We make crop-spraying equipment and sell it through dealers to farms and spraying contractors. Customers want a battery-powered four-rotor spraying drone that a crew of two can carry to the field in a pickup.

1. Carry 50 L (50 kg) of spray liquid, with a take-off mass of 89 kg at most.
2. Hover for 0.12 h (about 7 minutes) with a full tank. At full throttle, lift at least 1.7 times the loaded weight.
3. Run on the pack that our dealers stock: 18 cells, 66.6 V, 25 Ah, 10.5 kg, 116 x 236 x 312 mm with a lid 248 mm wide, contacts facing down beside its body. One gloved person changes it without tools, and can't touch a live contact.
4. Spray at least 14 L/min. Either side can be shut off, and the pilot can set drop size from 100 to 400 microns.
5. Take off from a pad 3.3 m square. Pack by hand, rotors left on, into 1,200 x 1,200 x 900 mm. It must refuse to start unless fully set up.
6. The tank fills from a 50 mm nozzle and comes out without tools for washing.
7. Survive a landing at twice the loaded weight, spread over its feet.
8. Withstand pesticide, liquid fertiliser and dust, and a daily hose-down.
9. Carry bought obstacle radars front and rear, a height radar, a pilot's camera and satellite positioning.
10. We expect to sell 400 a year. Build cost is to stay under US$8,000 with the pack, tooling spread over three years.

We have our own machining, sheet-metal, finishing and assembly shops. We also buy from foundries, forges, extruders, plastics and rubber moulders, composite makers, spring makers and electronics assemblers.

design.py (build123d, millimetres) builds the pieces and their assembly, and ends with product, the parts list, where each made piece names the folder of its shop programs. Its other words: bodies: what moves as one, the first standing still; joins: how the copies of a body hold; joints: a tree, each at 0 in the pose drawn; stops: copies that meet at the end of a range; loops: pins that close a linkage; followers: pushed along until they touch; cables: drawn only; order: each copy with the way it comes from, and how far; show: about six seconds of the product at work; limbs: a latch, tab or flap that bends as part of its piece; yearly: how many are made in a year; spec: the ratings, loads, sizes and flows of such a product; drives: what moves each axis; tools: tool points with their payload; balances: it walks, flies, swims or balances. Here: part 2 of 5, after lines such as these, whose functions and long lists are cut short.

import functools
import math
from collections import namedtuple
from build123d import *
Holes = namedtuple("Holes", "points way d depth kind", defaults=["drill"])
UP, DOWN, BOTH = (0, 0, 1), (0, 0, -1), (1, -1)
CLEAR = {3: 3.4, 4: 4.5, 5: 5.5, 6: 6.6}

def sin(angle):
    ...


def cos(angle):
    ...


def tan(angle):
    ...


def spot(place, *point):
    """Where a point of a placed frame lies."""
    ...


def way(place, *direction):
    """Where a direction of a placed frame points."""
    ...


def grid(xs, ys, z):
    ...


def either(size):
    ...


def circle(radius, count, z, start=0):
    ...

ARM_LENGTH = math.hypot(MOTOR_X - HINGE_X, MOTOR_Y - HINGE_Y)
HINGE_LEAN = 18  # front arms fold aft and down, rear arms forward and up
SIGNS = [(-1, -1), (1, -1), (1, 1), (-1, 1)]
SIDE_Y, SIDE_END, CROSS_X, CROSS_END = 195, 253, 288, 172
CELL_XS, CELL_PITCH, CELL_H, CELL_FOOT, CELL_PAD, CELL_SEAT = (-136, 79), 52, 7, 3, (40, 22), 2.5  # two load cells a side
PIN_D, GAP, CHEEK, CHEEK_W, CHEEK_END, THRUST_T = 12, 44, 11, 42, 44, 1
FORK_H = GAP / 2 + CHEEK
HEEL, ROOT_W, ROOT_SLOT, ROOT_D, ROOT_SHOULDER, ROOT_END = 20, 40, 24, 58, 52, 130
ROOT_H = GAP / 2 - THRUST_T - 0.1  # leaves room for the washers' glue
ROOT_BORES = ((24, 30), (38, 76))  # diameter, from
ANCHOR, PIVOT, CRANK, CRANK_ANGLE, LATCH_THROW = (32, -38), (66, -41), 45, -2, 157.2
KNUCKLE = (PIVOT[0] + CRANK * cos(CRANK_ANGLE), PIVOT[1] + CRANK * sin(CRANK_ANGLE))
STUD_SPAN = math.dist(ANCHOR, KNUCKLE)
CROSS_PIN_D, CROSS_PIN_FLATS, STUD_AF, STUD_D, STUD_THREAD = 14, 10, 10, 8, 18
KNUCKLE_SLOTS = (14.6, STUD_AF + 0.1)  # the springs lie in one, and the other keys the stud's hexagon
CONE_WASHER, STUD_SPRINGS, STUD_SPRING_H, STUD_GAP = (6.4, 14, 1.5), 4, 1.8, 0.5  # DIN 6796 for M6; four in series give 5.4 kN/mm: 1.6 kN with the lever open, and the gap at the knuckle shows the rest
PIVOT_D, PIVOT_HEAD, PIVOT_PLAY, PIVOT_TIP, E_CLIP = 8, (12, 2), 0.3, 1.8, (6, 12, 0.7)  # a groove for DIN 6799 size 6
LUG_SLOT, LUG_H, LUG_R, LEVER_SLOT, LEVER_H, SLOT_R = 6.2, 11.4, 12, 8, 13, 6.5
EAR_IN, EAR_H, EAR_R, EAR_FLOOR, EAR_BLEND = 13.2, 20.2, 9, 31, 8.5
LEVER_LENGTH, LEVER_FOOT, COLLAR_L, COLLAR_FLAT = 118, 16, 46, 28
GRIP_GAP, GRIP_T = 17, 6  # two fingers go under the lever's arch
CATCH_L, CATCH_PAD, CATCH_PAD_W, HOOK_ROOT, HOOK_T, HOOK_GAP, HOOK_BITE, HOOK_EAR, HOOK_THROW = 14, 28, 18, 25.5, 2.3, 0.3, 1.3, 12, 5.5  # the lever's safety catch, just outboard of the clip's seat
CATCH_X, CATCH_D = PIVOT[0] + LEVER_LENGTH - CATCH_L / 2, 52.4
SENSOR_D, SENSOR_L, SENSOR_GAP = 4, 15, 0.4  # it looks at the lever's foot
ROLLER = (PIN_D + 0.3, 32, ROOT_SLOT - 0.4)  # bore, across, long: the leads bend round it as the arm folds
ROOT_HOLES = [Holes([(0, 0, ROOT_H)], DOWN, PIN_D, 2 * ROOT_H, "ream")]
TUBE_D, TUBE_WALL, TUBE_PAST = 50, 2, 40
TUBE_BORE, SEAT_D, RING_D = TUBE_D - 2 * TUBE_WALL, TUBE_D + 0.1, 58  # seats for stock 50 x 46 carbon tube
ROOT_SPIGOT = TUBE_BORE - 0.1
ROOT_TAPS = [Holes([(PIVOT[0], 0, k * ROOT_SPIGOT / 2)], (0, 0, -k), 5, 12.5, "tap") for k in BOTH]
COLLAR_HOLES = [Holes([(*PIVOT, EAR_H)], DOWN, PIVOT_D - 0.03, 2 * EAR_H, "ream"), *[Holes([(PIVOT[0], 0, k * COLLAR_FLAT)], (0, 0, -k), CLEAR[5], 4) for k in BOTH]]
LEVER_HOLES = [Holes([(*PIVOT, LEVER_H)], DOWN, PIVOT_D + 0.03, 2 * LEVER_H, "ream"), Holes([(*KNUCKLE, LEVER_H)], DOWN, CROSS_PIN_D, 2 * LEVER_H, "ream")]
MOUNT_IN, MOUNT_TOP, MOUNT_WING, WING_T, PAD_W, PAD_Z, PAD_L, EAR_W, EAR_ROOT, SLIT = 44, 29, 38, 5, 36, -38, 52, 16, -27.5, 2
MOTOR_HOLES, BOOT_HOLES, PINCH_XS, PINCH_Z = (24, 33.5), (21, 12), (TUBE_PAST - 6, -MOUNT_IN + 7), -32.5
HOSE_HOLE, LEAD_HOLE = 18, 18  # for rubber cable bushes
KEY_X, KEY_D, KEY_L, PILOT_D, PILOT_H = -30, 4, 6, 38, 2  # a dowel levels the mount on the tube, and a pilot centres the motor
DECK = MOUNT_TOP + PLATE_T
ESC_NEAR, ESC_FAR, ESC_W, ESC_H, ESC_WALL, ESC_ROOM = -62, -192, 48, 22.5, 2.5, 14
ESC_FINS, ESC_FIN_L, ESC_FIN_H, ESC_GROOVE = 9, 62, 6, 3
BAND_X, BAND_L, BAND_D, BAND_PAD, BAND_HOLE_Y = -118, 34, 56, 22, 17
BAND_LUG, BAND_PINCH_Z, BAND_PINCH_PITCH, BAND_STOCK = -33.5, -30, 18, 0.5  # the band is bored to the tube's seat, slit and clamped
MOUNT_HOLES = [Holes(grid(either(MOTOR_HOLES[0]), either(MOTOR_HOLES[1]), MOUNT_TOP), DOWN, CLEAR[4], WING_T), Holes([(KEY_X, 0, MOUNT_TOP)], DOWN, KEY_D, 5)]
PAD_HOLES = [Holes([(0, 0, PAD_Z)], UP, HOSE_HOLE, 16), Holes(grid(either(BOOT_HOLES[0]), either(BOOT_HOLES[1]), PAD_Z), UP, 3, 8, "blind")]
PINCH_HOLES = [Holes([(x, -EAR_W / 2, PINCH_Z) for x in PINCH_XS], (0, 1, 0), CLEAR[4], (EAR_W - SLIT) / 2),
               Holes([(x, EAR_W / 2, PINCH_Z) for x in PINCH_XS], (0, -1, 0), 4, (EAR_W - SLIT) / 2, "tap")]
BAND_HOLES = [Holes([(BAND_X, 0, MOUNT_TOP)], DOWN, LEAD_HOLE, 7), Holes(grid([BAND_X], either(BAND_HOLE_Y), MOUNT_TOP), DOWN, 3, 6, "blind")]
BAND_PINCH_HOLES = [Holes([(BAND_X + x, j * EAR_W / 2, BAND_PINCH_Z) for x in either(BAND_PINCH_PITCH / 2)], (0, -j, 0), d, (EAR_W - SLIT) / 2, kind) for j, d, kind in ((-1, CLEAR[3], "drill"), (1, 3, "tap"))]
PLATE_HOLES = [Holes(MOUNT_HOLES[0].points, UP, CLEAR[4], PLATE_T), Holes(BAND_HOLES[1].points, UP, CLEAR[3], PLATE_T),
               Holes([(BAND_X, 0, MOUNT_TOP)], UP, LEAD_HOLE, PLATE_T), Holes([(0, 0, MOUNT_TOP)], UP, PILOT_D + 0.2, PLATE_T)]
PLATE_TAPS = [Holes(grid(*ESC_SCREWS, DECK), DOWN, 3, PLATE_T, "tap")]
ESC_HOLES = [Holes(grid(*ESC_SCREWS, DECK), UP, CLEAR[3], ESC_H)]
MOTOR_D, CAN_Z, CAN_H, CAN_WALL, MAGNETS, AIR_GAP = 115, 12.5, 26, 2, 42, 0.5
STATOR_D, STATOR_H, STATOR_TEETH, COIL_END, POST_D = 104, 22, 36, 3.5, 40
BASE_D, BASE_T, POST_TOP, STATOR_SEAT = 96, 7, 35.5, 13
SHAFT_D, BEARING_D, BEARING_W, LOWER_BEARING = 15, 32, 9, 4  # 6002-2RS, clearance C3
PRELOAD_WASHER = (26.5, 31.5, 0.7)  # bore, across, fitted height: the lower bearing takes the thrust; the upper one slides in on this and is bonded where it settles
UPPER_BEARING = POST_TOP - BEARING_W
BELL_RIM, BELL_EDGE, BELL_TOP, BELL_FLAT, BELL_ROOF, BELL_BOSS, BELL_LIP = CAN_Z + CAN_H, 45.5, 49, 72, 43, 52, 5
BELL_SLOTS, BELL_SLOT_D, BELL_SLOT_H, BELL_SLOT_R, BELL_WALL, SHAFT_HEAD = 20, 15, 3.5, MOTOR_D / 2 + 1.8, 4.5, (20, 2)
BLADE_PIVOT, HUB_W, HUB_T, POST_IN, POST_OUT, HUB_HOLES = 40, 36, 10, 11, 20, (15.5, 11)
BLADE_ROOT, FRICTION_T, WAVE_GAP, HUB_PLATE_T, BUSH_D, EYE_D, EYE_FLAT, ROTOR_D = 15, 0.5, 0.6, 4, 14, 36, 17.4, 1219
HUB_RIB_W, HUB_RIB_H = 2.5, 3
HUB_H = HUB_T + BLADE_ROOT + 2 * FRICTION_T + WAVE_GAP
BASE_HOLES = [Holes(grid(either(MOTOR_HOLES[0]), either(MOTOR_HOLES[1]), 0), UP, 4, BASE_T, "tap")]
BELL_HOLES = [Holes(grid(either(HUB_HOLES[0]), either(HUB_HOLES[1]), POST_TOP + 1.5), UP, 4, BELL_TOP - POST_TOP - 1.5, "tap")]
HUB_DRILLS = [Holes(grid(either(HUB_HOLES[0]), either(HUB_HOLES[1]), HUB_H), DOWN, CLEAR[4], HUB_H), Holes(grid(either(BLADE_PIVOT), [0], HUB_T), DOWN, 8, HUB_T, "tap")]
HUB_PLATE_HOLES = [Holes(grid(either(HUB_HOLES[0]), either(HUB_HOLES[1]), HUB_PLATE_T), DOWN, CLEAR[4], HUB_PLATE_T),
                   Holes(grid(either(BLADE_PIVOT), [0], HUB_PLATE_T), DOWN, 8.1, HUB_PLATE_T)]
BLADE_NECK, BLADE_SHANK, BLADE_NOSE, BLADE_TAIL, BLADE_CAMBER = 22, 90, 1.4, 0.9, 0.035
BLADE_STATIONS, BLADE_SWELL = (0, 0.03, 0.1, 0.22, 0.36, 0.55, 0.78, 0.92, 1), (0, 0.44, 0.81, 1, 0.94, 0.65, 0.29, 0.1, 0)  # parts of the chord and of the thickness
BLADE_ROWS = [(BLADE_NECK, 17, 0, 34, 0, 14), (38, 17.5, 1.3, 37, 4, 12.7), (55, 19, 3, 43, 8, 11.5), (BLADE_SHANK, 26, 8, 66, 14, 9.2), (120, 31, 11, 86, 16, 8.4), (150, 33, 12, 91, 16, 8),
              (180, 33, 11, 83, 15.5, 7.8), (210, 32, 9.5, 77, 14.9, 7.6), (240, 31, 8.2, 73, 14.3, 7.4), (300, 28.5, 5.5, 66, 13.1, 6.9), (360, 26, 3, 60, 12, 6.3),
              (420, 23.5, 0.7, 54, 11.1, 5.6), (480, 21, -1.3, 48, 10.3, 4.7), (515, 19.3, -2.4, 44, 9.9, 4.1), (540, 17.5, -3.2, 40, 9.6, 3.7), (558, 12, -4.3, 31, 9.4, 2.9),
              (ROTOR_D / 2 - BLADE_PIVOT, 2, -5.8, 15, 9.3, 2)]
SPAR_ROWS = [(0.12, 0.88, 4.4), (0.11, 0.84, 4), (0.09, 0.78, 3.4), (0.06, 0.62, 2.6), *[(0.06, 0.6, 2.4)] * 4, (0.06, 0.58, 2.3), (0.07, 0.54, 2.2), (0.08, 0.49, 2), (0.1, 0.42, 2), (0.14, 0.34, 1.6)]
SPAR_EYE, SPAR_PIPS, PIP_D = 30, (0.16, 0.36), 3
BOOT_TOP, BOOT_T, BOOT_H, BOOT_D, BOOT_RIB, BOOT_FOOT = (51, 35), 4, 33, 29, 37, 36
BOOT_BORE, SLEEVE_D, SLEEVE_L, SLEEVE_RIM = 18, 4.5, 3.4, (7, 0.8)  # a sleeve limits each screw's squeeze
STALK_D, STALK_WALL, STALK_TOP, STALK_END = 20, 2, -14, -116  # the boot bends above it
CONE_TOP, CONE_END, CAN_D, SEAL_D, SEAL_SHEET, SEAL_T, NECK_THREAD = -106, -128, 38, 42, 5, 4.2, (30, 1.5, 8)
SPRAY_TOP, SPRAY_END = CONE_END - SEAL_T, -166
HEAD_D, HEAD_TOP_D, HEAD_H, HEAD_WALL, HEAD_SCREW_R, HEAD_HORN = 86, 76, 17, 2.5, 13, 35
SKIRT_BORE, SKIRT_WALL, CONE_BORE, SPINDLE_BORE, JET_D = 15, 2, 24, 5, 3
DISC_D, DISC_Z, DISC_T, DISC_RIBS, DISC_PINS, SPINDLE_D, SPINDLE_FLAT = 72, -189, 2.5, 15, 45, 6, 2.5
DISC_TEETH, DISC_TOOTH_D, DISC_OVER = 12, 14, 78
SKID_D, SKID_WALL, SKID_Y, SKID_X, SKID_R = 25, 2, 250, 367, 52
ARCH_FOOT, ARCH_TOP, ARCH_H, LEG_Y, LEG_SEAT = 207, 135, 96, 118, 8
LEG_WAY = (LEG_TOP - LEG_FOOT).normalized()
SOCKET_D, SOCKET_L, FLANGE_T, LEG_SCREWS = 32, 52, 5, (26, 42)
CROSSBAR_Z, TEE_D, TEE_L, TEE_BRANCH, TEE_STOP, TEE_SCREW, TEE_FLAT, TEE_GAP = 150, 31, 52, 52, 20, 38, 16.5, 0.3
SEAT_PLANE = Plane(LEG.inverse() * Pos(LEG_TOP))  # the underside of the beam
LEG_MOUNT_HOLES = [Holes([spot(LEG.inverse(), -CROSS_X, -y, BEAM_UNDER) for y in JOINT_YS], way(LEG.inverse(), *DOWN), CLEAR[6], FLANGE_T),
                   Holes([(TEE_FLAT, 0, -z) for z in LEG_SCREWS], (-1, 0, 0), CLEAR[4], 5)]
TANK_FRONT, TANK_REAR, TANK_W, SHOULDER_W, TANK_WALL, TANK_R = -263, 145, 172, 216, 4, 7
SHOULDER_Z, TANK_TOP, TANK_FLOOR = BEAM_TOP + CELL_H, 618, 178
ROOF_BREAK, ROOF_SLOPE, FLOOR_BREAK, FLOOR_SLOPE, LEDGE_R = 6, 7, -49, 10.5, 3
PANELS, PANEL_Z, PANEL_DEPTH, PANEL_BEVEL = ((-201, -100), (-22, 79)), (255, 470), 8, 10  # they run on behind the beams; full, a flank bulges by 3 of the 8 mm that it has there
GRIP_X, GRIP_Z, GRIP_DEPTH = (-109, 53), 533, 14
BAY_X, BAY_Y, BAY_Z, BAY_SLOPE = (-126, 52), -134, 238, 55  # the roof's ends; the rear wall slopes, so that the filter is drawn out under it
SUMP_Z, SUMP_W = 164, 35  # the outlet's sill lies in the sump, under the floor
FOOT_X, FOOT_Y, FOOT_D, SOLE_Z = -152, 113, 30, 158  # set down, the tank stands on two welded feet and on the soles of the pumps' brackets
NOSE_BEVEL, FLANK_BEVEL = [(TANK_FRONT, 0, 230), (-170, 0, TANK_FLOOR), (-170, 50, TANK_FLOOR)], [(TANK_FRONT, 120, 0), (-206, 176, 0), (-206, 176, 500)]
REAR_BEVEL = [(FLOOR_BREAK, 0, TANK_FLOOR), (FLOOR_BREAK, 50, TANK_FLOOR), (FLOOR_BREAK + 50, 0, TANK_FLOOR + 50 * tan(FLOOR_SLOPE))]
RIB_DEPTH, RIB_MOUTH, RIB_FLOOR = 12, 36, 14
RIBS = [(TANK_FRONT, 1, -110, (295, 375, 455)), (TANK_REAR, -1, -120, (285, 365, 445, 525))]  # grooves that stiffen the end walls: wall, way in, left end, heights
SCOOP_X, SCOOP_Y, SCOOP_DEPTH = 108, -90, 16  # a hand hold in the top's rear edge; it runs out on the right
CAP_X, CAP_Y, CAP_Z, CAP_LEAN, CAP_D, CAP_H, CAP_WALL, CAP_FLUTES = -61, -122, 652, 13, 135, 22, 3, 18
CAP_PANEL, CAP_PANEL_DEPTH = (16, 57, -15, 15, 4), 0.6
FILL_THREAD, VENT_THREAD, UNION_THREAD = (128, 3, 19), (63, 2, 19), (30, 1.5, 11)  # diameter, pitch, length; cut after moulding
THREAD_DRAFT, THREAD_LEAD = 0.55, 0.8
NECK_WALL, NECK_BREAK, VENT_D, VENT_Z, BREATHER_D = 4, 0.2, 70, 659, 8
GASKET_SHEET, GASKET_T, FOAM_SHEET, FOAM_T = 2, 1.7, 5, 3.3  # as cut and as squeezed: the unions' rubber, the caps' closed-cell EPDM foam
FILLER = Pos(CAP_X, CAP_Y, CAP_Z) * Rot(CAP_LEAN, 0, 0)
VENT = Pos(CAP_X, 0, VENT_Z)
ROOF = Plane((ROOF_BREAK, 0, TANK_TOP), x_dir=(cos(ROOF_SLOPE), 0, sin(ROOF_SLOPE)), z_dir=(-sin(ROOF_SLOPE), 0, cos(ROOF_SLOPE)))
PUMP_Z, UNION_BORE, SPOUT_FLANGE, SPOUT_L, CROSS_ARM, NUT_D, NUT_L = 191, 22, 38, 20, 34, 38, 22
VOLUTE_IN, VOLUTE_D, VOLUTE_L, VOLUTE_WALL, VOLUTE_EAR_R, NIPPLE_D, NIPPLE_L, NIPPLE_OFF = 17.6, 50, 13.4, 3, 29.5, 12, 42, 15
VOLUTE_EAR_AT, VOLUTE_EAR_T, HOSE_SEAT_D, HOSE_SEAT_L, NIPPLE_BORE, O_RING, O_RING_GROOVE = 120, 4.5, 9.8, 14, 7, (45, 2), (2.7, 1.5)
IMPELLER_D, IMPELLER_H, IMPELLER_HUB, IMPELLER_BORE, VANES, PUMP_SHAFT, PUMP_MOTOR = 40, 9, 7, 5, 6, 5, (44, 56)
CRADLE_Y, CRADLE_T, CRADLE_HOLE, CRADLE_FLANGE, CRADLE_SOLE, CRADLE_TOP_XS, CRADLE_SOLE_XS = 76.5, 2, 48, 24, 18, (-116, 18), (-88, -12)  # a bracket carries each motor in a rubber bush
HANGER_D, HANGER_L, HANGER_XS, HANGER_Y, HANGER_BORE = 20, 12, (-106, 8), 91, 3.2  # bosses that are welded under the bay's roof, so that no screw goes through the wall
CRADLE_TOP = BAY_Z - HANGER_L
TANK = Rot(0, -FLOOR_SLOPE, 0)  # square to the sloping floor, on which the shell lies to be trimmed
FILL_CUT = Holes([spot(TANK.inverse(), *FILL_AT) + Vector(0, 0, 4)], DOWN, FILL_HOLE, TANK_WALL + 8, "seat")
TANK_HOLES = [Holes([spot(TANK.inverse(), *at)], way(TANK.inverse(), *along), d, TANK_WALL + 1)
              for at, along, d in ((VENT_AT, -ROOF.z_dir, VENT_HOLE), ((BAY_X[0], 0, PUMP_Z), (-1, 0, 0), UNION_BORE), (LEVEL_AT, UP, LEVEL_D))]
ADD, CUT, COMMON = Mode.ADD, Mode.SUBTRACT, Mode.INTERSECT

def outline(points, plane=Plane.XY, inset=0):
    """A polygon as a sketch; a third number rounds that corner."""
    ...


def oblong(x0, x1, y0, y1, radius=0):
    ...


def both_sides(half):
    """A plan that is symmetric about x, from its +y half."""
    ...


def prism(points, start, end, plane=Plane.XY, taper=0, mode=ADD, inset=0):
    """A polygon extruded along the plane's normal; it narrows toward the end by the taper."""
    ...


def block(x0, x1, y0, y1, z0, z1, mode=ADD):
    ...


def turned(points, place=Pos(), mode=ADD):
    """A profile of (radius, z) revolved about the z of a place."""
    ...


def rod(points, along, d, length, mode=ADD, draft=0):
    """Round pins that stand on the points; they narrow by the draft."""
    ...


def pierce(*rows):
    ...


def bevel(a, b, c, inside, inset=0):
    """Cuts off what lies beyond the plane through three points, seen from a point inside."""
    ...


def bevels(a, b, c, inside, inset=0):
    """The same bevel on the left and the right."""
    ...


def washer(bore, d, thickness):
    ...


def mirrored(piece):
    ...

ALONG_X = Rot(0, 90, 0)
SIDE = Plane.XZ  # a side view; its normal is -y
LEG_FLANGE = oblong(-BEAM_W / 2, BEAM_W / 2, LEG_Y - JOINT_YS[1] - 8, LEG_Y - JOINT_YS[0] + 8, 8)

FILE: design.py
@functools.cache
def leg_mount_casting():
    """z up the leg; the flange lies under the cross beam."""
    with BuildPart() as part:
        rod([(0, 0, -SOCKET_L)], UP, SOCKET_D, SOCKET_L + 10)
        block(0, TEE_FLAT, -4.5, 4.5, -SOCKET_L, 10)
        split(bisect_by=SEAT_PLANE, keep=Keep.BOTTOM)
        extrude(outline(LEG_FLANGE, SEAT_PLANE), FLANGE_T / LEG_WAY.Z, dir=DOWN)
        rod([(0, 0, -SOCKET_L)], UP, SKID_D + 0.4, SOCKET_L - LEG_SEAT, CUT)
    return part.part


def make_left_leg_mount():
    with BuildPart() as part:
        add(leg_mount_casting())
        pierce(*LEG_MOUNT_HOLES)
    return part.part


def make_right_leg_mount():
    return mirrored(make_left_leg_mount())


# ---- Arm
def root_profile():
    (small, small_from), (large, large_from) = ROOT_BORES
    return [(0, -HEEL), (ROOT_D / 2, -HEEL), (ROOT_D / 2, ROOT_SHOULDER), (ROOT_SPIGOT / 2, ROOT_SHOULDER), (ROOT_SPIGOT / 2, ROOT_END - 1), (ROOT_SPIGOT / 2 - 1, ROOT_END),
            (large / 2, ROOT_END), (large / 2, large_from + 7), (small / 2, large_from), (small / 2, small_from), (0, small_from)]


ROOT_FLAT_END, ROOT_SLOT_END = 48, 36
ROOT_PLAN = [(-HEEL, -ROOT_W / 2), (ROOT_FLAT_END + 1, -ROOT_W / 2), (ROOT_FLAT_END + 1, ROOT_W / 2), (-HEEL + 5, ROOT_W / 2, 19), (-HEEL, -7)]  # the heel is the open stop


def make_arm_root():
    with BuildPart() as part:
        turned(root_profile(), ALONG_X)
        with BuildPart(mode=CUT):
            block(-HEEL, ROOT_FLAT_END, -30, 30, -30, 30)
            prism(ROOT_PLAN, -ROOT_H, ROOT_H, mode=CUT)
        prism([(-HEEL - 1, -ROOT_SLOT / 2), (ROOT_SLOT_END, -ROOT_SLOT / 2, 2), (ROOT_SLOT_END, ROOT_SLOT / 2, 2), (-HEEL - 1, ROOT_SLOT / 2)], -30, 30, SIDE, mode=CUT)
        pierce(*ROOT_HOLES, *ROOT_TAPS)
    return part.part


def make_arm_tube():
    """Roll-wrapped carbon tube, bought cut, chamfered and drilled. It has holes for both leans of the hinge; collar and catch cover the spare ones."""
    r, end = TUBE_D / 2, ARM_LENGTH + TUBE_PAST
    with BuildPart() as part:
        turned([(TUBE_BORE / 2, ROOT_SHOULDER), (r - 0.8, ROOT_SHOULDER), (r, ROOT_SHOULDER + 0.8), (r, end - 0.8), (r - 0.8, end), (TUBE_BORE / 2, end)], ALONG_X)
        for lean in either(HINGE_LEAN):
            rod([spot(Rot(lean, 0, 0), PIVOT[0], 0, -TUBE_D)], way(Rot(lean, 0, 0), *UP), CLEAR[5], 2 * TUBE_D, CUT)
            rod([spot(Rot(lean, 0, 0), CATCH_X, -TUBE_D, 0)], way(Rot(lean, 0, 0), 0, 1, 0), SENSOR_D + 0.1, 2 * TUBE_D, CUT)
        rod([(ARM_LENGTH + KEY_X, 0, 0)], UP, KEY_D, TUBE_D, CUT)
        rod([(ARM_LENGTH + BAND_X, 0, 0)], UP, LEAD_HOLE, TUBE_D, CUT)
        rod([(ARM_LENGTH, 0, 0)], DOWN, HOSE_HOLE, TUBE_D, CUT)
    return part.part


COLLAR_PLAN = [(ROOT_SHOULDER, 40), (ROOT_SHOULDER, -33), (PIVOT[0] - 8, PIVOT[1] - EAR_R, 7), (PIVOT[0] + 8, PIVOT[1] - EAR_R, 7), (ROOT_SHOULDER + COLLAR_L, -28), (ROOT_SHOULDER + COLLAR_L, 40)]


def collar_section():
    with BuildSketch(Plane.YZ.offset(ROOT_SHOULDER)) as section:
        Circle(RING_D / 2)
        with Locations(((PIVOT[1] - EAR_R) / 2, 0)):
            Rectangle(EAR_R - PIVOT[1], 2 * EAR_H)
        fillet([v for v in section.vertices() if abs(abs(v.Y) - EAR_H) < 0.01 and v.X > -RING_D / 2], EAR_BLEND)
        Rectangle(200, 2 * COLLAR_FLAT, mode=COMMON)
        Circle(SEAT_D / 2, mode=CUT)
    return section.sketch


def make_latch_collar():
    with BuildPart() as part:
        extrude(collar_section(), COLLAR_L, dir=(1, 0, 0))
        prism(COLLAR_PLAN, -40, 40, mode=COMMON)
        block(ROOT_SHOULDER, ROOT_SHOULDER + COLLAR_L, PIVOT[1] - EAR_R, -EAR_FLOOR, *either(EAR_IN), CUT)
        pierce(*COLLAR_HOLES)
    return part.part


LEVER_END = PIVOT[0] + LEVER_LENGTH
LEVER_HORN = (PIVOT[0] + 6, PIVOT[1] - 13.4)  # meets the collar when the arm is folded
ARCH_UNDER = TUBE_D / 2 + GRIP_GAP
LEVER_BACK, KEY_WAY = ARCH_UNDER + GRIP_T, ARCH_UNDER - 3.5  # the stud's screw, its springs and a hexagon key pass over the foot
LEVER_PLAN = [(PIVOT[0] - PIVOT_D, PIVOT[1] - 5.5, 7), (*LEVER_HORN, 2), (KNUCKLE[0] + 3, KNUCKLE[1] - 11, 20), (KNUCKLE[0] + 30, -LEVER_BACK, 20), (LEVER_END, -LEVER_BACK, 2),
              (LEVER_END, -CATCH_PAD, 1), (LEVER_END - CATCH_L, -CATCH_PAD, 2), (LEVER_END - CATCH_L - 4, -ARCH_UNDER, 7), (KNUCKLE[0] + 20, -ARCH_UNDER, 7),
              (KNUCKLE[0] + 10, PIVOT[1] + PIVOT_D, 7), (PIVOT[0] - PIVOT_D, PIVOT[1] + PIVOT_D, 7.5)]


def make_latch_lever():
    """Its foot lies on the catch's pad when the stud has passed the pivot by 1 mm. A palm shuts it with 130 N, and it lifts with 90 N."""
    with BuildPart() as part:
        prism(LEVER_PLAN, -LEVER_H, LEVER_H)
        prism(oblong(PIVOT[0] - 18, LEVER_END - LEVER_FOOT, -LEVER_SLOT, LEVER_SLOT, SLOT_R), 20, 60, SIDE, mode=CUT)
        block(KNUCKLE[0], LEVER_END, -60, -KEY_WAY, *either(LEVER_SLOT), CUT)
        pierce(*LEVER_HOLES)
    return part.part


HOOK_IN, HOOK_Y = LEVER_H + HOOK_GAP, LEVER_BACK + HOOK_GAP
HOOK_OUT, HOOK_TOP = HOOK_IN + HOOK_T, HOOK_Y + HOOK_EAR
HOOK = [(CATCH_PAD_W / 2, -17), (-HOOK_OUT, -17), (-HOOK_OUT, -HOOK_Y), (-HOOK_OUT - 0.5, -HOOK_Y - 5), (-HOOK_OUT - 2, -HOOK_TOP), (-HOOK_IN - 2, -HOOK_TOP), (-HOOK_IN - 0.5, -HOOK_Y - 6),
        (HOOK_BITE - LEVER_H, -HOOK_Y - 1), (HOOK_BITE - LEVER_H, -HOOK_Y), (-HOOK_IN, -HOOK_Y), (-HOOK_IN, -HOOK_ROOT), (-CATCH_PAD_W / 2, -HOOK_ROOT),
        (-CATCH_PAD_W / 2, -CATCH_PAD), (CATCH_PAD_W / 2, -CATCH_PAD)]
SENSOR_SEAT = Holes([(0, -CATCH_PAD, 0)], (0, 1, 0), SENSOR_D + 0.1, 4)


def catch_moulding():
    """z along the tube. The hook snaps over the shut lever; a thumb presses its ear aside."""
    with BuildPart() as part:
        rod([(0, 0, -CATCH_L / 2)], UP, CATCH_D, CATCH_L, draft=0.55)
        prism(HOOK, -CATCH_L / 2, CATCH_L / 2, taper=0.55)
        rod([(0, 0, -CATCH_L / 2)], UP, SEAT_D + 0.3, CATCH_L, CUT, 0.55)
    return part.part


def make_lever_catch():
    with BuildPart() as part:
        add(catch_moulding())
        pierce(SENSOR_SEAT)
    return part.part


def make_cable_roller():
    return washer(*ROLLER)


STUD_END, SPRING_SEAT = STUD_SPAN - CROSS_PIN_FLATS / 2 - STUD_GAP, STUD_SPAN + CROSS_PIN_FLATS / 2
STUD_TAP = Holes([(0, 0, STUD_END)], DOWN, 6, 14, "blind")
STUD_TIP = -CROSS_PIN_D / 2
STUD_SHANK = [(STUD_D / 2 - 0.8, STUD_TIP), (STUD_D / 2, STUD_TIP + 0.8), (STUD_D / 2, STUD_TIP + STUD_THREAD)]


def make_latch_stud():
    """z from the anchor pin's centre. It is set by sixths of a turn, and its screw is locked 0.3 mm past snug, so that the shut lever draws the gap open by 0.5 mm."""
    with BuildPart() as part:
        with BuildSketch(Plane.XY.offset(STUD_TIP + STUD_THREAD)):
            RegularPolygon(STUD_AF / 2, 6, major_radius=False)
        extrude(amount=STUD_END - STUD_TIP - STUD_THREAD)
        turned([(0, STUD_TIP), *STUD_SHANK, (0, STUD_TIP + STUD_THREAD)])
        pierce(STUD_TAP)
    return part.part


CROSS_PIN_R = CROSS_PIN_D / 2 - 0.02


def cross_pin_profile(half, r=CROSS_PIN_R):
    return [(0, -half), (r - 0.5, -half), (r, 0.5 - half), (r, half - 0.5), (r - 0.5, half), (0, half)]


ANCHOR_TAP = Holes([(CROSS_PIN_D / 2, 0, 0)], (-1, 0, 0), STUD_D, CROSS_PIN_D, "tap")
KNUCKLE_HOLE = Holes([(CROSS_PIN_FLATS / 2, 0, 0)], (-1, 0, 0), 6.1, CROSS_PIN_FLATS)


def make_anchor_pin():
    with BuildPart() as part:
        turned(cross_pin_profile(LUG_H))
        pierce(ANCHOR_TAP)
    return part.part


def make_knuckle_pin():
    with BuildPart() as part:
        turned(cross_pin_profile(LEVER_H))
        for i, slot in zip(BOTH, KNUCKLE_SLOTS):
            block(i * CROSS_PIN_FLATS / 2, i * CROSS_PIN_D, -CROSS_PIN_D, CROSS_PIN_D, *either(slot / 2), CUT)
        pierce(KNUCKLE_HOLE)
    return part.part


PIVOT_END, PIVOT_GROOVE = LEVER_SLOT - PIVOT_PLAY - PIVOT_TIP, (LEVER_SLOT - PIVOT_PLAY - E_CLIP[2] - 0.1, LEVER_SLOT - PIVOT_PLAY)


def pivot_profile(r=PIVOT_D / 2):
    head, top = PIVOT_HEAD[0] / 2, EAR_H + PIVOT_HEAD[1]
    return [(0, PIVOT_END), (r - 0.3, PIVOT_END), (r, PIVOT_END + 0.3), (r, EAR_H), (head, EAR_H), (head, top - 0.5), (head - 0.5, top), (0, top)]


def make_pivot_pin():
    """One is pressed into each ear of the collar. It runs right through the lever's cheek, and an E-clip keeps it there."""
    with BuildPart() as part:
        turned(pivot_profile())
        turned(oblong(E_CLIP[0] / 2, PIVOT_D, *PIVOT_GROOVE), mode=CUT)
    return part.part


PIN_HEAD, PIN_R = (18, 3), PIN_D / 2 - 0.015
PIN_TAP = Holes([(0, 0, -FORK_H + 0.2)], UP, 6, 11.5, "blind")


def hinge_pin_profile(r=PIN_R):
    end = -FORK_H + 0.2
    return [(0, end), (r - 0.8, end), (r, end + 0.8), (r, FORK_H), (PIN_HEAD[0] / 2, FORK_H), (PIN_HEAD[0] / 2, FORK_H + PIN_HEAD[1] - 1), (PIN_HEAD[0] / 2 - 1, FORK_H + PIN_HEAD[1]), (0, FORK_H + PIN_HEAD[1])]


def make_hinge_pin():
    with BuildPart() as part:
        turned(hinge_pin_profile())
        pierce(PIN_TAP)
    return part.part


def make_thrust_washer():
    return washer(PIN_D + 0.3, 36, THRUST_T)


def mount_section():
    with BuildSketch(Plane.YZ) as section:
        Circle(RING_D / 2 - 0.5)
        with Locations((0, MOUNT_TOP - WING_T / 2)):
            RectangleRounded(2 * MOUNT_WING, WING_T, 1)
        with Locations((0, MOUNT_TOP - 7)):
            Rectangle(44, 10)
        with Locations((0, PAD_Z + 10)):
            RectangleRounded(PAD_W, 20, 1)
        Circle(SEAT_D / 2, mode=CUT)
    return section.sketch


def ear_relief(i, j):
    """Four of these leave a pair of clamping ears at each end of the pad."""
    return oblong(i * PAD_L / 2, i * (MOUNT_IN + 4), j * EAR_W / 2, j * (PAD_W / 2 + 6), 3.5)


def make_motor_mount():
    with BuildPart() as part:
        extrude(Pos(-MOUNT_IN, 0, 0) * mount_section(), MOUNT_IN + TUBE_PAST, dir=(1, 0, 0))
        for i, j in SIGNS:
            prism(ear_relief(i, j), PAD_Z, EAR_ROOT, mode=CUT)
        block(-MOUNT_IN, TUBE_PAST, *either(SLIT / 2), PAD_Z, 0, CUT)
        pierce(*MOUNT_HOLES, *PAD_HOLES, *PINCH_HOLES)
    return part.part


def band_section(bore=SEAT_D):
    with BuildSketch(Plane.YZ) as section:
        Circle(BAND_D / 2)
        with Locations((0, MOUNT_TOP - 8)):
            RectangleRounded(2 * BAND_PAD, 16, 1)
        with Locations((0, BAND_LUG + 8)):
            RectangleRounded(EAR_W, 16, 1)
        Circle(bore / 2, mode=CUT)
    return section.sketch


def make_controller_band():
    with BuildPart() as part:
        extrude(Pos(BAND_X - BAND_L / 2, 0, 0) * band_section(), BAND_L, dir=(1, 0, 0))
        block(BAND_X - BAND_L, BAND_X + BAND_L, *either(SLIT / 2), BAND_LUG, 0, CUT)
        pierce(*BAND_HOLES, *BAND_PINCH_HOLES)
    return part.part


def make_motor_plate():
    with BuildPart() as part:
        prism(both_sides([(TUBE_PAST + 4, MOUNT_WING + 1, 14), (-36, MOUNT_WING + 1, 12), (ESC_NEAR + 4, ESC_W / 2, 12), (ESC_FAR, ESC_W / 2, 5)]), MOUNT_TOP, DECK)
        pierce(*PLATE_HOLES, *PLATE_TAPS)
    return part.part


ESC_NOTCH, ESC_SEAT, ESC_INNER = (18, 11.5), 11, ESC_W / 2 - ESC_WALL
ESC_POCKET = both_sides([(ESC_NEAR - ESC_WALL, ESC_INNER - 7, 3.5), (ESC_NEAR - 10.5, ESC_INNER - 7, 3), (ESC_NEAR - 10.5, ESC_INNER, 3.5),
                         (ESC_FAR + 10.5, ESC_INNER, 3.5), (ESC_FAR + 10.5, ESC_INNER - 7, 3), (ESC_FAR + ESC_WALL, ESC_INNER - 7, 3.5)])

def make_controller_case():
    with BuildPart() as part:
        prism(oblong(ESC_FAR, ESC_NEAR, -ESC_W / 2, ESC_W / 2, 5), DECK, DECK + ESC_H)
        prism(ESC_POCKET, DECK, DECK + ESC_ROOM, mode=CUT)
        block(ESC_NEAR - 5, ESC_NEAR, *either(ESC_NOTCH[0] / 2), DECK, DECK + ESC_NOTCH[1], CUT)  # the three phases leave here
        block(ESC_FAR + ESC_FIN_L, ESC_NEAR, -ESC_W, ESC_W, DECK + ESC_H - ESC_FIN_H, DECK + ESC_H, CUT)
        for y in fin_grooves():
            block(ESC_FAR, ESC_FAR + ESC_FIN_L, y - ESC_GROOVE / 2, y + ESC_GROOVE / 2, DECK + ESC_H - ESC_FIN_H, DECK + ESC_H, CUT)
        for j in BOTH:
            block(ESC_FAR, ESC_FAR + ESC_SEAT, j * 15, j * ESC_W, DECK + ESC_H - ESC_FIN_H, DECK + ESC_H, CUT)
        pierce(*ESC_HOLES)
    return part.part


def fin_grooves():
    return [(k - (ESC_FINS - 1) / 2) * 4.7 for k in range(ESC_FINS)]


# ---- Motor and rotor
def base_profile():
    seat, land, floor = BEARING_D / 2 + 0.01, BEARING_D / 2 - 2, UPPER_BEARING - PRELOAD_WASHER[2]  # 32 H7 for 6002 bearings
    return [(seat + 0.5, -PILOT_H), (PILOT_D / 2 - 0.5, -PILOT_H), (PILOT_D / 2, 0.5 - PILOT_H), (PILOT_D / 2, 0), (BASE_D / 2 - 1, 0), (BASE_D / 2, 1), (BASE_D / 2, BASE_T),
            (POST_D / 2 + 3, BASE_T), (POST_D / 2 + 3, STATOR_SEAT), (POST_D / 2 - 0.02, STATOR_SEAT), (POST_D / 2 - 0.02, POST_TOP - 0.5), (POST_D / 2 - 0.52, POST_TOP),
            (seat + 0.5, POST_TOP), (seat, POST_TOP - 0.5), (seat, floor), (land, floor), (land, LOWER_BEARING + BEARING_W), (seat, LOWER_BEARING + BEARING_W), (seat, 0.5 - PILOT_H)]


def make_motor_base():
    with BuildPart() as part:
        turned(base_profile())
        pierce(*BASE_HOLES)
    return part.part


def bell_profile():
    r, bore, lip = MOTOR_D / 2, SHAFT_D / 2, MOTOR_D / 2 - CAN_WALL + 0.02  # the magnet ring is pressed on the lip, with retaining compound
    return [(bore + 0.3, POST_TOP), (9.5, POST_TOP), (9.5, POST_TOP + 1.5), (BELL_BOSS / 2, POST_TOP + 1.5), (BELL_BOSS / 2, BELL_ROOF), (r - BELL_WALL, BELL_ROOF),
            (r - BELL_WALL, BELL_RIM - BELL_LIP), (lip - 0.5, BELL_RIM - BELL_LIP), (lip, BELL_RIM - BELL_LIP + 0.5), (lip, BELL_RIM), (r, BELL_RIM),
            (r, BELL_EDGE - 1.5), (r - 2, BELL_EDGE + 0.5), (BELL_FLAT / 2, BELL_TOP),
            (bore + 0.3, BELL_TOP), (bore, BELL_TOP - 0.3), (bore, POST_TOP + 0.3)]


def make_motor_bell():
    """The slots in its rim pump air through the windings."""
    with BuildPart() as part:
        turned(bell_profile())
        with BuildSketch(Plane.XY.offset(BELL_ROOF)):
            with PolarLocations(BELL_SLOT_R, BELL_SLOTS):
                Circle(BELL_SLOT_D / 2)
        extrude(amount=-BELL_SLOT_H, mode=CUT)
        pierce(*BELL_HOLES)
    return part.part


SHAFT_FOOT = LOWER_BEARING + 0.5
SHAFT_TAP = Holes([(0, 0, SHAFT_FOOT)], UP, 6, 12, "blind")


def shaft_profile():
    r, press, (head, high) = SHAFT_D / 2 + 0.003, SHAFT_D / 2 + 0.024, SHAFT_HEAD  # 15 k5 for 6002 bearings
    return [(0, SHAFT_FOOT), (r - 0.5, SHAFT_FOOT), (r, SHAFT_FOOT + 0.5), (r, POST_TOP + 0.5), (press, POST_TOP + 1), (press, BELL_TOP), (head / 2, BELL_TOP),
            (head / 2, BELL_TOP + high - 0.5), (head / 2 - 0.5, BELL_TOP + high), (0, BELL_TOP + high)]


def make_motor_shaft():
    with BuildPart() as part:
        turned(shaft_profile())
        pierce(SHAFT_TAP)
    return part.part


SPACER = (SHAFT_D + 0.2, 19, UPPER_BEARING - LOWER_BEARING - BEARING_W)


def make_bearing_spacer():
    return washer(*SPACER)


HUB_PILOT = Holes([(0, 0, HUB_T)], DOWN, SHAFT_HEAD[0] + 0.1, HUB_T, "seat")


def make_rotor_hub():
    with BuildPart() as part:
        with BuildSketch():
            SlotCenterToCenter(2 * BLADE_PIVOT, HUB_W)
        extrude(amount=HUB_T)
        for i in BOTH:
            block(i * POST_IN, i * POST_OUT, -HUB_W / 2, HUB_W / 2, HUB_T, HUB_H)
        pierce(HUB_PILOT, *HUB_DRILLS)
    return part.part


def make_hub_plate():
    """The screw heads lie between two ribs."""
    with BuildPart() as part:
        with BuildSketch():
            SlotCenterToCenter(2 * BLADE_PIVOT, HUB_W)
        extrude(amount=HUB_PLATE_T + HUB_RIB_H)
        block(*either(BLADE_PIVOT + HUB_W), *either(HUB_W / 2 - HUB_RIB_W), HUB_PLATE_T, HUB_PLATE_T + HUB_RIB_H, CUT)
        pierce(*HUB_PLATE_HOLES)
    return part.part


def blade_oval(x):
    """The shank passes from an ellipse into the aerofoil."""
    return max(0, (BLADE_SHANK - x) / (BLADE_SHANK - BLADE_NECK))


def camber(row, s):
    """The middle of a section, a part s of the chord behind the leading edge."""
    x, ahead, above, chord, angle, _ = row
    return Vector(x, ahead - s * chord * cos(angle), above - s * chord * sin(angle) + 4 * BLADE_CAMBER * (1 - blade_oval(x)) * chord * s * (1 - s))


def blade_section(row):
    back, face = [], []
    for s, swell in zip(BLADE_STATIONS, BLADE_SWELL):
        edge, swell = BLADE_NOSE + (BLADE_TAIL - BLADE_NOSE) * s, swell + blade_oval(row[0]) * (2 * math.sqrt(s * (1 - s)) - swell)
        half = Vector(0, 0, (edge + (row[-1] - edge) * swell) / 2)
        back.append(camber(row, s) + half)
        face.append(camber(row, s) - half)
    return between(blade_skin(back), blade_skin(face))


def spar_section(row, start, end, thick):
    return between(*[Edge.make_spline([camber(row, s) + Vector(0, 0, z) for s in (start, (start + end) / 2, end)], parameters=[0, 0.5, 1]) for z in either(thick / 2)])


def between(back, face):
    return Face(Wire([back, Edge.make_line(back @ 1, face @ 1), face, Edge.make_line(face @ 0, back @ 0)]))


def blade_skin(points):
    return Edge.make_spline(points, parameters=list(BLADE_STATIONS))


def blade_root():
    """At full speed the eye's two cheeks bear 17 MPa."""
    with BuildPart() as part:
        with BuildSketch() as eye:
            Circle(EYE_D / 2)
            with Locations((BLADE_NECK / 2 + 0.25, 0)):
                Rectangle(BLADE_NECK + 0.5, EYE_D)
            with Locations((-EYE_FLAT - 1, 0)):  # a flat for the gate
                Rectangle(2, EYE_D, mode=CUT)
        extrude(eye.sketch, BLADE_ROOT / 2, both=True, taper=1)
        rod([(0, 0, -BLADE_ROOT / 2)], UP, BUSH_D + 0.2, BLADE_ROOT, CUT)
    return part.part


@functools.cache
def blade_body():
    with BuildPart() as part:
        loft([blade_section(row) for row in BLADE_ROWS])
        add(blade_root())
    return part.part


@functools.cache
def spar_body():
    """With its pips over length."""
    with BuildPart() as part:
        loft([spar_section(row, *size) for row, size in zip(BLADE_ROWS, SPAR_ROWS)], ruled=True)
        with BuildSketch() as eye:
            Circle(SPAR_EYE / 2)
            with Locations((BLADE_NECK / 2, 0)):
                Rectangle(BLADE_NECK, SPAR_EYE)
        extrude(eye.sketch, SPAR_ROWS[0][2] / 2, both=True)
        pips = [camber(row, s) for row in BLADE_ROWS[3:len(SPAR_ROWS) - 1] for s in SPAR_PIPS]
        rod(shifted(pips, UP, BLADE_ROOT / 2), UP, PIP_D, BLADE_ROOT)
    return part.part


@functools.cache
def make_ccw_spar():
    with BuildPart() as part:
        add(spar_body())
        add(blade_body(), mode=COMMON)
    return part.part


@functools.cache
def make_ccw_blade():
    """Solid, in two shots of the same nylon, so that the thick sections freeze without voids; the second goes round the hot spar."""
    with BuildPart() as part:
        add(blade_body())
        add(spar_body(), mode=CUT)
    return part.part


def make_cw_spar():
    return mirrored(make_ccw_spar())


def make_cw_blade():
    return mirrored(make_ccw_blade())


BUSH, BLADE_SPRING = (8.1, BUSH_D, HUB_H - HUB_T), (15, 28, WAVE_GAP)  # the bolt clamps the bush between hub and plate with 25 N m; the blade turns on it, braked by a wave washer that presses with 140 N


def make_blade_bush():
    return washer(*BUSH)


def make_friction_washer():
    return washer(BUSH_D + 0.3, EYE_D - 1, FRICTION_T)


# ---- Atomizer
def make_boot():
    r, rib = BOOT_D / 2, BOOT_RIB / 2
    with BuildPart() as part:
        prism(oblong(-BOOT_TOP[0] / 2, BOOT_TOP[0] / 2, -BOOT_TOP[1] / 2, BOOT_TOP[1] / 2, 5), -BOOT_T, 0)
        ribs = [p for z in (-11, -21) for p in ((r, z + 2.5), (rib, z + 1.5, 1), (rib, z - 1.5, 1), (r, z - 2.5))]
        turned([(0, -BOOT_T), (r, -BOOT_T), *ribs, (r, -BOOT_H), (0, -BOOT_H)])
        prism(oblong(-BOOT_FOOT / 2, BOOT_FOOT / 2, -BOOT_FOOT / 2, BOOT_FOOT / 2, 3), -BOOT_H, -BOOT_H + 5)
        turned([(0, 0), (BOOT_BORE / 2, 0), (BOOT_BORE / 2, STALK_TOP), (STALK_D / 2 + 0.03, STALK_TOP), (STALK_D / 2 + 0.03, -BOOT_H), (0, -BOOT_H)], mode=CUT)
        rod(grid(either(BOOT_HOLES[0]), either(BOOT_HOLES[1]), 0), DOWN, SLEEVE_D, BOOT_T, CUT)
    return part.part


def make_stalk():
    with BuildPart() as part:
        turned(oblong(STALK_D / 2 - STALK_WALL, STALK_D / 2, STALK_END, STALK_TOP))
    return part.part


def cone_profile():
    thread, _, length = NECK_THREAD
    seat = STALK_D / 2 + 0.03
    return [(seat, CONE_TOP), (seat + 0.9, CONE_TOP), (CAN_D / 2, CONE_END + 2), (CAN_D / 2, CONE_END), (thread / 2, CONE_END), (thread / 2, SPRAY_TOP - length + 1), (thread / 2 - 1, SPRAY_TOP - length),
            (CONE_BORE / 2, SPRAY_TOP - length), (CONE_BORE / 2, STALK_END - 6), (STALK_D / 2 - STALK_WALL, STALK_END - 2), (STALK_D / 2 - STALK_WALL, STALK_END), (seat, STALK_END)]


def make_atomizer_cone():
    with BuildPart() as part:
        turned(cone_profile())
    return part.part


def make_atomizer_seal():
    return washer(NECK_THREAD[0], SEAL_D, SEAL_SHEET)


def head_body(inset=0):
    with BuildPart() as part:
        turned([(0, -inset), (CAN_D / 2 + 3, -inset), (HEAD_TOP_D / 2 - inset * 0.7, -5 - inset, 4 - inset), (HEAD_D / 2 - inset * 1.1, -HEAD_H), (0, -HEAD_H)])
        with BuildPart():  # the horn keeps spray off the body
            prism(oblong(25 + inset, HEAD_D / 2 - 2 - inset, -8 + inset, 8 - inset, 4.5 - inset), -HEAD_H, 1 - inset, taper=4)
    return part.part


def make_atomizer_head():
    with BuildPart() as part:
        add(head_body())
        add(head_body(HEAD_WALL), mode=CUT)
        rod([(0, 0, -1)], DOWN, SKIRT_BORE + 2 * SKIRT_WALL + 0.3, HEAD_H - 1, draft=0.6)  # the skirt turns the shaft's jets down onto the disc
        rod([(0, 0, -HEAD_H)], UP, SKIRT_BORE + 0.3, HEAD_H, CUT, 0.6)
        rod(circle(HEAD_SCREW_R, 3, 0), DOWN, CLEAR[3], HEAD_WALL, CUT)
    return part.part


def flatted(d, flat, z0, z1, mode=ADD):
    """A shaft or bore with a flat."""
    with BuildSketch(Plane.XY.offset(z0)) as section:
        Circle(d / 2)
        with Locations((flat + d / 2, 0)):
            Rectangle(d, d, mode=CUT)
    extrude(section.sketch, z1 - z0, mode=mode)


def make_spray_disc():
    """Ribs carry the film out to a ring of pins that breaks it into drops."""
    with BuildPart() as part:
        rod([(0, 0, 0)], UP, DISC_D, DISC_T)
        rod(circle((DISC_OVER - DISC_TOOTH_D) / 2, DISC_TEETH, 0), UP, DISC_TOOTH_D, DISC_T)
        rod([(0, 0, DISC_T)], UP, 11.5, 7, draft=1.5)
        with BuildSketch(Plane.XY.offset(DISC_T)):
            with PolarLocations(20, DISC_RIBS):
                Rectangle(20, 1.2)
        extrude(amount=1.5)
        rod(circle(DISC_D / 2 - 2, DISC_PINS, DISC_T), UP, 2.2, 4, draft=3)
        flatted(SPINDLE_D + 0.1, SPINDLE_FLAT + 0.05, DISC_T, DISC_T + 7, CUT)
        rod([(0, 0, 0)], UP, CLEAR[3], DISC_T, CUT)
    return part.part


# ---- Tank
def panel_outline(x0, x1, inset):
    (z0, z1), corner = PANEL_Z, 22 - inset * 0.6
    x0, x1, z0, z1 = x0 + inset, x1 - inset, z0 + inset, z1 - inset
    return [(x0, z0 + corner), (x0 + corner, z0), (x1 - corner, z0), (x1, z0 + corner), (x1, z1 - corner / 2), (x1 - corner / 2, z1), (x0 + corner / 2, z1), (x0, z1 - corner / 2)]


def grip_outline(inset):
    x0, x1, top = GRIP_X[0] + inset, GRIP_X[1] - inset, GRIP_Z - inset
    return [(x0, SHOULDER_Z - 6), (x1, SHOULDER_Z - 6), (x1 - 12, top, 26 - inset), (x0 + 12, top, 26 - inset)]


def rib_outline(end, z, width):
    return oblong(end + (RIB_MOUTH - width) / 2, TANK_W, z - width / 2, z + width / 2)


@functools.cache
def tank_body(inset=0):
    """The outside; with an inset, the room inside the wall."""
    middle, front, rear = (-60, 0, 450), TANK_FRONT + inset, TANK_REAR - inset
    with BuildPart() as bay:  # the pumps' bay is open below and to the right
        block(BAY_X[0] - inset, 250, BAY_Y - inset, 250, 100, BAY_Z + inset)
        bevel((BAY_X[1], 0, BAY_Z), (BAY_X[1], 50, BAY_Z), (BAY_X[1] + 50, 0, BAY_Z - 50 * tan(BAY_SLOPE)), (0, 0, 200), -inset)
        fillet(bay.edges(), TANK_R + inset)
    with BuildPart() as belly:
        block(front, rear, -TANK_W + inset, TANK_W - inset, SUMP_Z + inset, SHOULDER_Z + 30)
        brim, floor = SUMP_W - inset * tan(22.5), TANK_FLOOR + inset
        for j in BOTH:  # the floor, on either side of the sump
            prism([(j * (brim - 30), floor - 30), (j * brim, floor, TANK_R + inset), (j * 250, floor), (j * 250, floor - 30)], -300, 250, Plane.YZ, mode=CUT)
        bevels(*FLANK_BEVEL, middle, inset)
        bevels((TANK_REAR, 130, 0), (103, TANK_W, 0), (103, TANK_W, 500), middle, inset)
        bevel(*NOSE_BEVEL, middle, inset)
        bevel(*REAR_BEVEL, middle, inset)
        bevels((-170, TANK_W, 198), (-60, TANK_W, 198), (-60, 160, TANK_FLOOR), middle, inset)
        add(bay.part, mode=CUT)
        fillet(belly.edges(), TANK_R - inset)
    with BuildPart() as shoulder:
        top = (-60, 0, 540)
        block(front, rear, -SHOULDER_W + inset, SHOULDER_W - inset, SHOULDER_Z + inset, TANK_TOP - inset)
        bevels(*FLANK_BEVEL, top, inset)
        bevels((TANK_REAR, 152, 0), (104, SHOULDER_W, 0), (104, SHOULDER_W, 500), top, inset)
        split(bisect_by=ROOF.offset(-inset), keep=Keep.BOTTOM)
        bevel((TANK_FRONT, 0, 548), (-232, 0, 590), (-232, 50, 590), top, inset)
        bevels((-60, SHOULDER_W, 594), (100, SHOULDER_W, 594), (100, 188, TANK_TOP), top, inset)
        bevels((-60, SHOULDER_W, 594), (-165, SHOULDER_W, 576), (-150, 190, 600), top, inset)
        bevels((-165, SHOULDER_W, 576), (TANK_FRONT, 120, 556), (-215, 135, 594), top, inset)
        bevel((TANK_REAR, 0, 596), (128, 0, TANK_TOP), (128, 50, TANK_TOP), top, inset)
        fillet(shoulder.edges(), TANK_R - inset)
    with BuildPart() as part:
        add([belly.part, shoulder.part])
        fillet([part.edges().sort_by_distance((0, y, SHOULDER_Z + inset))[0] for y in either(TANK_W - inset)], LEDGE_R + inset)
        for j in BOTH:
            for x0, x1 in PANELS:
                grow = inset * math.tan(math.atan2(PANEL_DEPTH + 1, PANEL_BEVEL + 2) / 2)
                loft([outline(panel_outline(x0, x1, -grow - 2), SIDE.offset(j * (TANK_W - inset + 1))),
                      outline(panel_outline(x0, x1, PANEL_BEVEL - grow), SIDE.offset(j * (TANK_W - inset - PANEL_DEPTH)))], ruled=True, mode=CUT)
            loft([outline(grip_outline(-inset * 0.5 - 1), SIDE.offset(j * (SHOULDER_W - inset + 1))),
                  outline(grip_outline(12 - inset * 0.5), SIDE.offset(j * (SHOULDER_W - inset - GRIP_DEPTH)))], ruled=True, mode=CUT)
        fillet([part.edges().sort_by_distance((sum(GRIP_X) / 2, y, SHOULDER_Z + inset))[0] for y in either(SHOULDER_W - GRIP_DEPTH - inset)], TANK_R - 1 - inset)
        for wall, i, end, heights in RIBS:  # they run out on the right, where the mould's half leaves
            for z in heights:
                loft([outline(rib_outline(end, z, width + 0.9 * inset), Plane.YZ.offset(wall + i * (depth + inset))) for depth, width in ((-1, RIB_MOUTH + 2), (RIB_DEPTH, RIB_FLOOR))], ruled=True, mode=CUT)
        loft([outline(oblong(SCOOP_X + down - 0.45 * inset, TANK_REAR + 20, SCOOP_Y + down - 0.45 * inset, SHOULDER_W + 20), Plane.XY.offset(TANK_TOP - down - inset)) for down in (-1, SCOOP_DEPTH)],
             ruled=True, mode=CUT)
        grow, floor = CELL_SEAT + 1.5 + inset * 0.55, SHOULDER_Z + inset
        for x, j in [(x, j) for x in CELL_XS for j in BOTH]:  # four seats locate the tank on the load cells
            seat = oblong(x - CELL_PAD[0] / 2 - grow, x + CELL_PAD[0] / 2 + grow, *sorted((j * (SIDE_Y - CELL_PAD[1] / 2 - grow), j * (SHOULDER_W + 10))), grow + 2)
            prism(seat, floor - 1, floor + CELL_SEAT, taper=45, mode=CUT)
    return part.part


def make_tank():
    with BuildPart() as part:
        add(TANK.inverse() * tank_body())
        add(TANK.inverse() * tank_body(TANK_WALL), mode=CUT)
        pierce(FILL_CUT, *TANK_HOLES)
    return part.part


NECK_TOP = -CAP_WALL - FOAM_T
STRAINER_D, STRAINER_RIM = 121.8, 1.5


def roof_from(place):
    return Plane(place.inverse() * ROOF.location)


def thread_tip(d, z, length, lead=THREAD_LEAD):
    """The chamfered end of a drafted shank that runs from z for a length."""
    r = d / 2 - abs(length) * tan(THREAD_DRAFT)
    return [(r - lead, z), (r, z + math.copysign(lead, length))]


def neck(place, thread, top=NECK_TOP):
    """A threaded neck whose foot is hot-plate welded to the tank's roof. The cap has the lead-in, so the neck's thread runs up to its rim."""
    d, _, length = thread
    r, collar = d / 2, top - length
    with BuildPart() as part:
        turned([(r - NECK_WALL, top), *thread_tip(d, top, collar - top, NECK_BREAK), (r, collar), (r, collar - 1.5), (r - 1, collar - 2.5), (r - 1.7, top - 62), (r - NECK_WALL - 0.8, top - 62)])
        split(bisect_by=roof_from(place))
    return part.part


def make_filler_neck():
    """The strainer's rim lies in a rebate, so that the gasket seals on the neck itself."""
    with BuildPart() as part:
        add(neck(FILLER, FILL_THREAD))
        rod([(0, 0, NECK_TOP)], DOWN, STRAINER_D + 0.6, STRAINER_RIM, CUT)
    return part.part


def make_vent_neck():
    return neck(VENT, VENT_THREAD)


def cap(d, thread, flutes, height=CAP_H):
    """A fluted screw cap; its top is at z = 0."""
    bore = thread[0] / 2
    with BuildPart() as part:
        turned([(0, 0), (d / 2 - 0.4, 0, 2.5), (d / 2 - 0.1, -height), (bore, -height), (bore, -CAP_WALL), (0, -CAP_WALL)])
        scoop = 0.32 * math.pi * d / flutes
        rod(circle(d / 2 + scoop - 2, flutes, -height, 180 / flutes), UP, 2 * scoop, height, CUT, -0.7)
    return part.part


def make_filler_cap():
    with BuildPart() as part:
        add(cap(CAP_D, FILL_THREAD, CAP_FLUTES))
        rod([(0, 0, 0)], DOWN, 12, 0.8, CUT, 30)
        for turn in (0, 180):
            prism(oblong(*CAP_PANEL), 0, -CAP_PANEL_DEPTH, Plane(Rot(0, 0, turn)), taper=30, mode=CUT)
    return part.part


def make_vent_cap():
    with BuildPart() as part:
        add(cap(VENT_D, VENT_THREAD, 12))
        rod([(0, 0, 0)], DOWN, BREATHER_D, CAP_WALL, CUT)
    return part.part


def make_filler_gasket():
    return washer(FILL_THREAD[0] - 12, FILL_THREAD[0] + 0.5, FOAM_SHEET)


def make_vent_gasket():
    return washer(VENT_THREAD[0] - 14, VENT_THREAD[0] - 2.5, FOAM_SHEET)


def make_union_gasket():
    return washer(UNION_BORE, UNION_THREAD[0] - 2, GASKET_SHEET)


def stub_profile(d, length, edge):
    """A stub that is welded on at z = 0."""
    return [(0, 0), (d / 2, 0), (d / 2, length - edge), (d / 2 - edge, length), (0, length)]


FOOT, HANGER = stub_profile(FOOT_D, TANK_FLOOR - SOLE_Z, 4), stub_profile(HANGER_D, HANGER_L, 0.5)


def make_tank_foot():
    with BuildPart() as part:
        turned(FOOT)
    return part.part


def make_tank_boss():
    with BuildPart() as part:
        turned(HANGER)
        rod([(0, 0, 0)], UP, HANGER_BORE, HANGER_L, CUT)
    return part.part


def make_outlet_spout():
    r = UNION_THREAD[0] / 2
    with BuildPart() as part:
        turned([(UNION_BORE / 2, 0), (SPOUT_FLANGE / 2, 0), (SPOUT_FLANGE / 2, 2.5), (r + 0.2, 2.5), (r, SPOUT_L - UNION_THREAD[2]), *thread_tip(2 * r, SPOUT_L, -UNION_THREAD[2])[::-1], (UNION_BORE / 2 + 0.25, SPOUT_L)])
    return part.part


PORTS = [Vector(1, 0, 0), Vector(0, 1, 0), Vector(-1, 0, 0), Vector(0, -1, 0)]


def port_bore(port):
    return UNION_BORE + 0.8 - 0.4 * abs(port.Y)


def make_manifold():
    with BuildPart() as part:
        for port in PORTS[:2]:
            rod([port * -CROSS_ARM], port, UNION_THREAD[0], 2 * CROSS_ARM)
        chamfer(part.edges().filter_by(GeomType.CIRCLE), THREAD_LEAD)
        for port in PORTS:
            rod([port * CROSS_ARM], -port, port_bore(port), CROSS_ARM, CUT, 0.6)
    return part.part


def make_ring_nut():
    """Right-hand on the manifold and left-hand on the pump, so that turning it draws both onto the gasket."""
    with BuildPart() as part:
        rod([(0, 0, 0)], UP, NUT_D - 2.4, NUT_L, draft=0.6)
        with BuildSketch():
            with PolarLocations(NUT_D / 2 - 1.2, 18):
                Rectangle(2.4, 2.4)
        extrude(amount=NUT_L, taper=0.6)
        rod([(0, 0, 0)], UP, UNION_THREAD[0], NUT_L, CUT)
    return part.part


def make_filter_cap():
    """With the tank valve shut it frees the filter; with the valve open it drains the tank."""
    return cap(NUT_D - 0.5, UNION_THREAD, 10, 15)


VOLUTE_END = VOLUTE_IN + VOLUTE_L
NIPPLE_Z = VOLUTE_END - 6.7
VOLUTE_ROOM = [(0, 0), (UNION_BORE / 2, 0), (UNION_BORE / 2 + 0.3, VOLUTE_IN + VOLUTE_WALL), (VOLUTE_D / 2 - VOLUTE_WALL - 0.3, VOLUTE_IN + VOLUTE_WALL),
               (VOLUTE_D / 2 - VOLUTE_WALL, VOLUTE_END), (0, VOLUTE_END)]


def make_pump_body():
    """z from the inlet toward the motor; the outlet leaves along x, on the tangent of a clockwise swirl."""
    r = VOLUTE_D / 2
    with BuildPart() as part:
        turned([(0, 0), *thread_tip(UNION_THREAD[0], 0, VOLUTE_IN), (UNION_THREAD[0] / 2, VOLUTE_IN), (r - 0.3, VOLUTE_IN), (r + 0.1, VOLUTE_END), (0, VOLUTE_END)])
        with BuildSketch(Plane.XY.offset(VOLUTE_END)):
            with PolarLocations(VOLUTE_EAR_R - 3, 3, VOLUTE_EAR_AT):
                SlotCenterToCenter(6, 8)
        extrude(amount=-VOLUTE_EAR_T, taper=1)
        rod([(0, NIPPLE_OFF, NIPPLE_Z)], (1, 0, 0), NIPPLE_D + 0.6, NIPPLE_L - HOSE_SEAT_L, draft=0.6)
        rod([(NIPPLE_L - HOSE_SEAT_L, NIPPLE_OFF, NIPPLE_Z)], (1, 0, 0), HOSE_SEAT_D, HOSE_SEAT_L, draft=0.6)
        turned(VOLUTE_ROOM, mode=CUT)
        rod([(NIPPLE_L, NIPPLE_OFF, NIPPLE_Z)], (-1, 0, 0), NIPPLE_BORE, NIPPLE_L - 6, CUT, 0.6)
        rod(circle(VOLUTE_EAR_R, 3, VOLUTE_END, VOLUTE_EAR_AT), DOWN, CLEAR[3], VOLUTE_EAR_T, CUT)
    return part.part


def make_impeller():
    with BuildPart() as part:
        rod([(0, 0, 0)], DOWN, IMPELLER_D, 2)
        rod([(0, 0, -2)], DOWN, 10, IMPELLER_HUB - 2, draft=2)
        with BuildSketch(Plane.XY.offset(-2)):
            with PolarLocations(13.5, VANES):
                Rectangle(13, 1.8, rotation=35)  # swept back for a clockwise turn; their edges run 0.4 from the casing
        extrude(amount=-(IMPELLER_H - 2), taper=1)
        flatted(PUMP_SHAFT + 0.1, 2.05, -IMPELLER_BORE, 0, CUT)
        rod([(0, 0, 0)], DOWN, CLEAR[3], IMPELLER_HUB, CUT)
    return part.part


CRADLE_BEND, CRADLE_WEB = 2 * CRADLE_T, CRADLE_Y + CRADLE_T  # the bends' outer radius, and the web's outer face


def cradle_outline(low, high):
    """The bracket from the side, between two heights; it narrows from the top flange to the sole."""
    (a, b), (c, d), top, foot = CRADLE_TOP_XS, CRADLE_SOLE_XS, CRADLE_TOP - 3 * CRADLE_T, SOLE_Z + 3 * CRADLE_T
    return [(c, low, 4), (d, low, 4), (d, foot), (b, top), (b, high, 4), (a, high, 4), (a, top), (c, foot)]
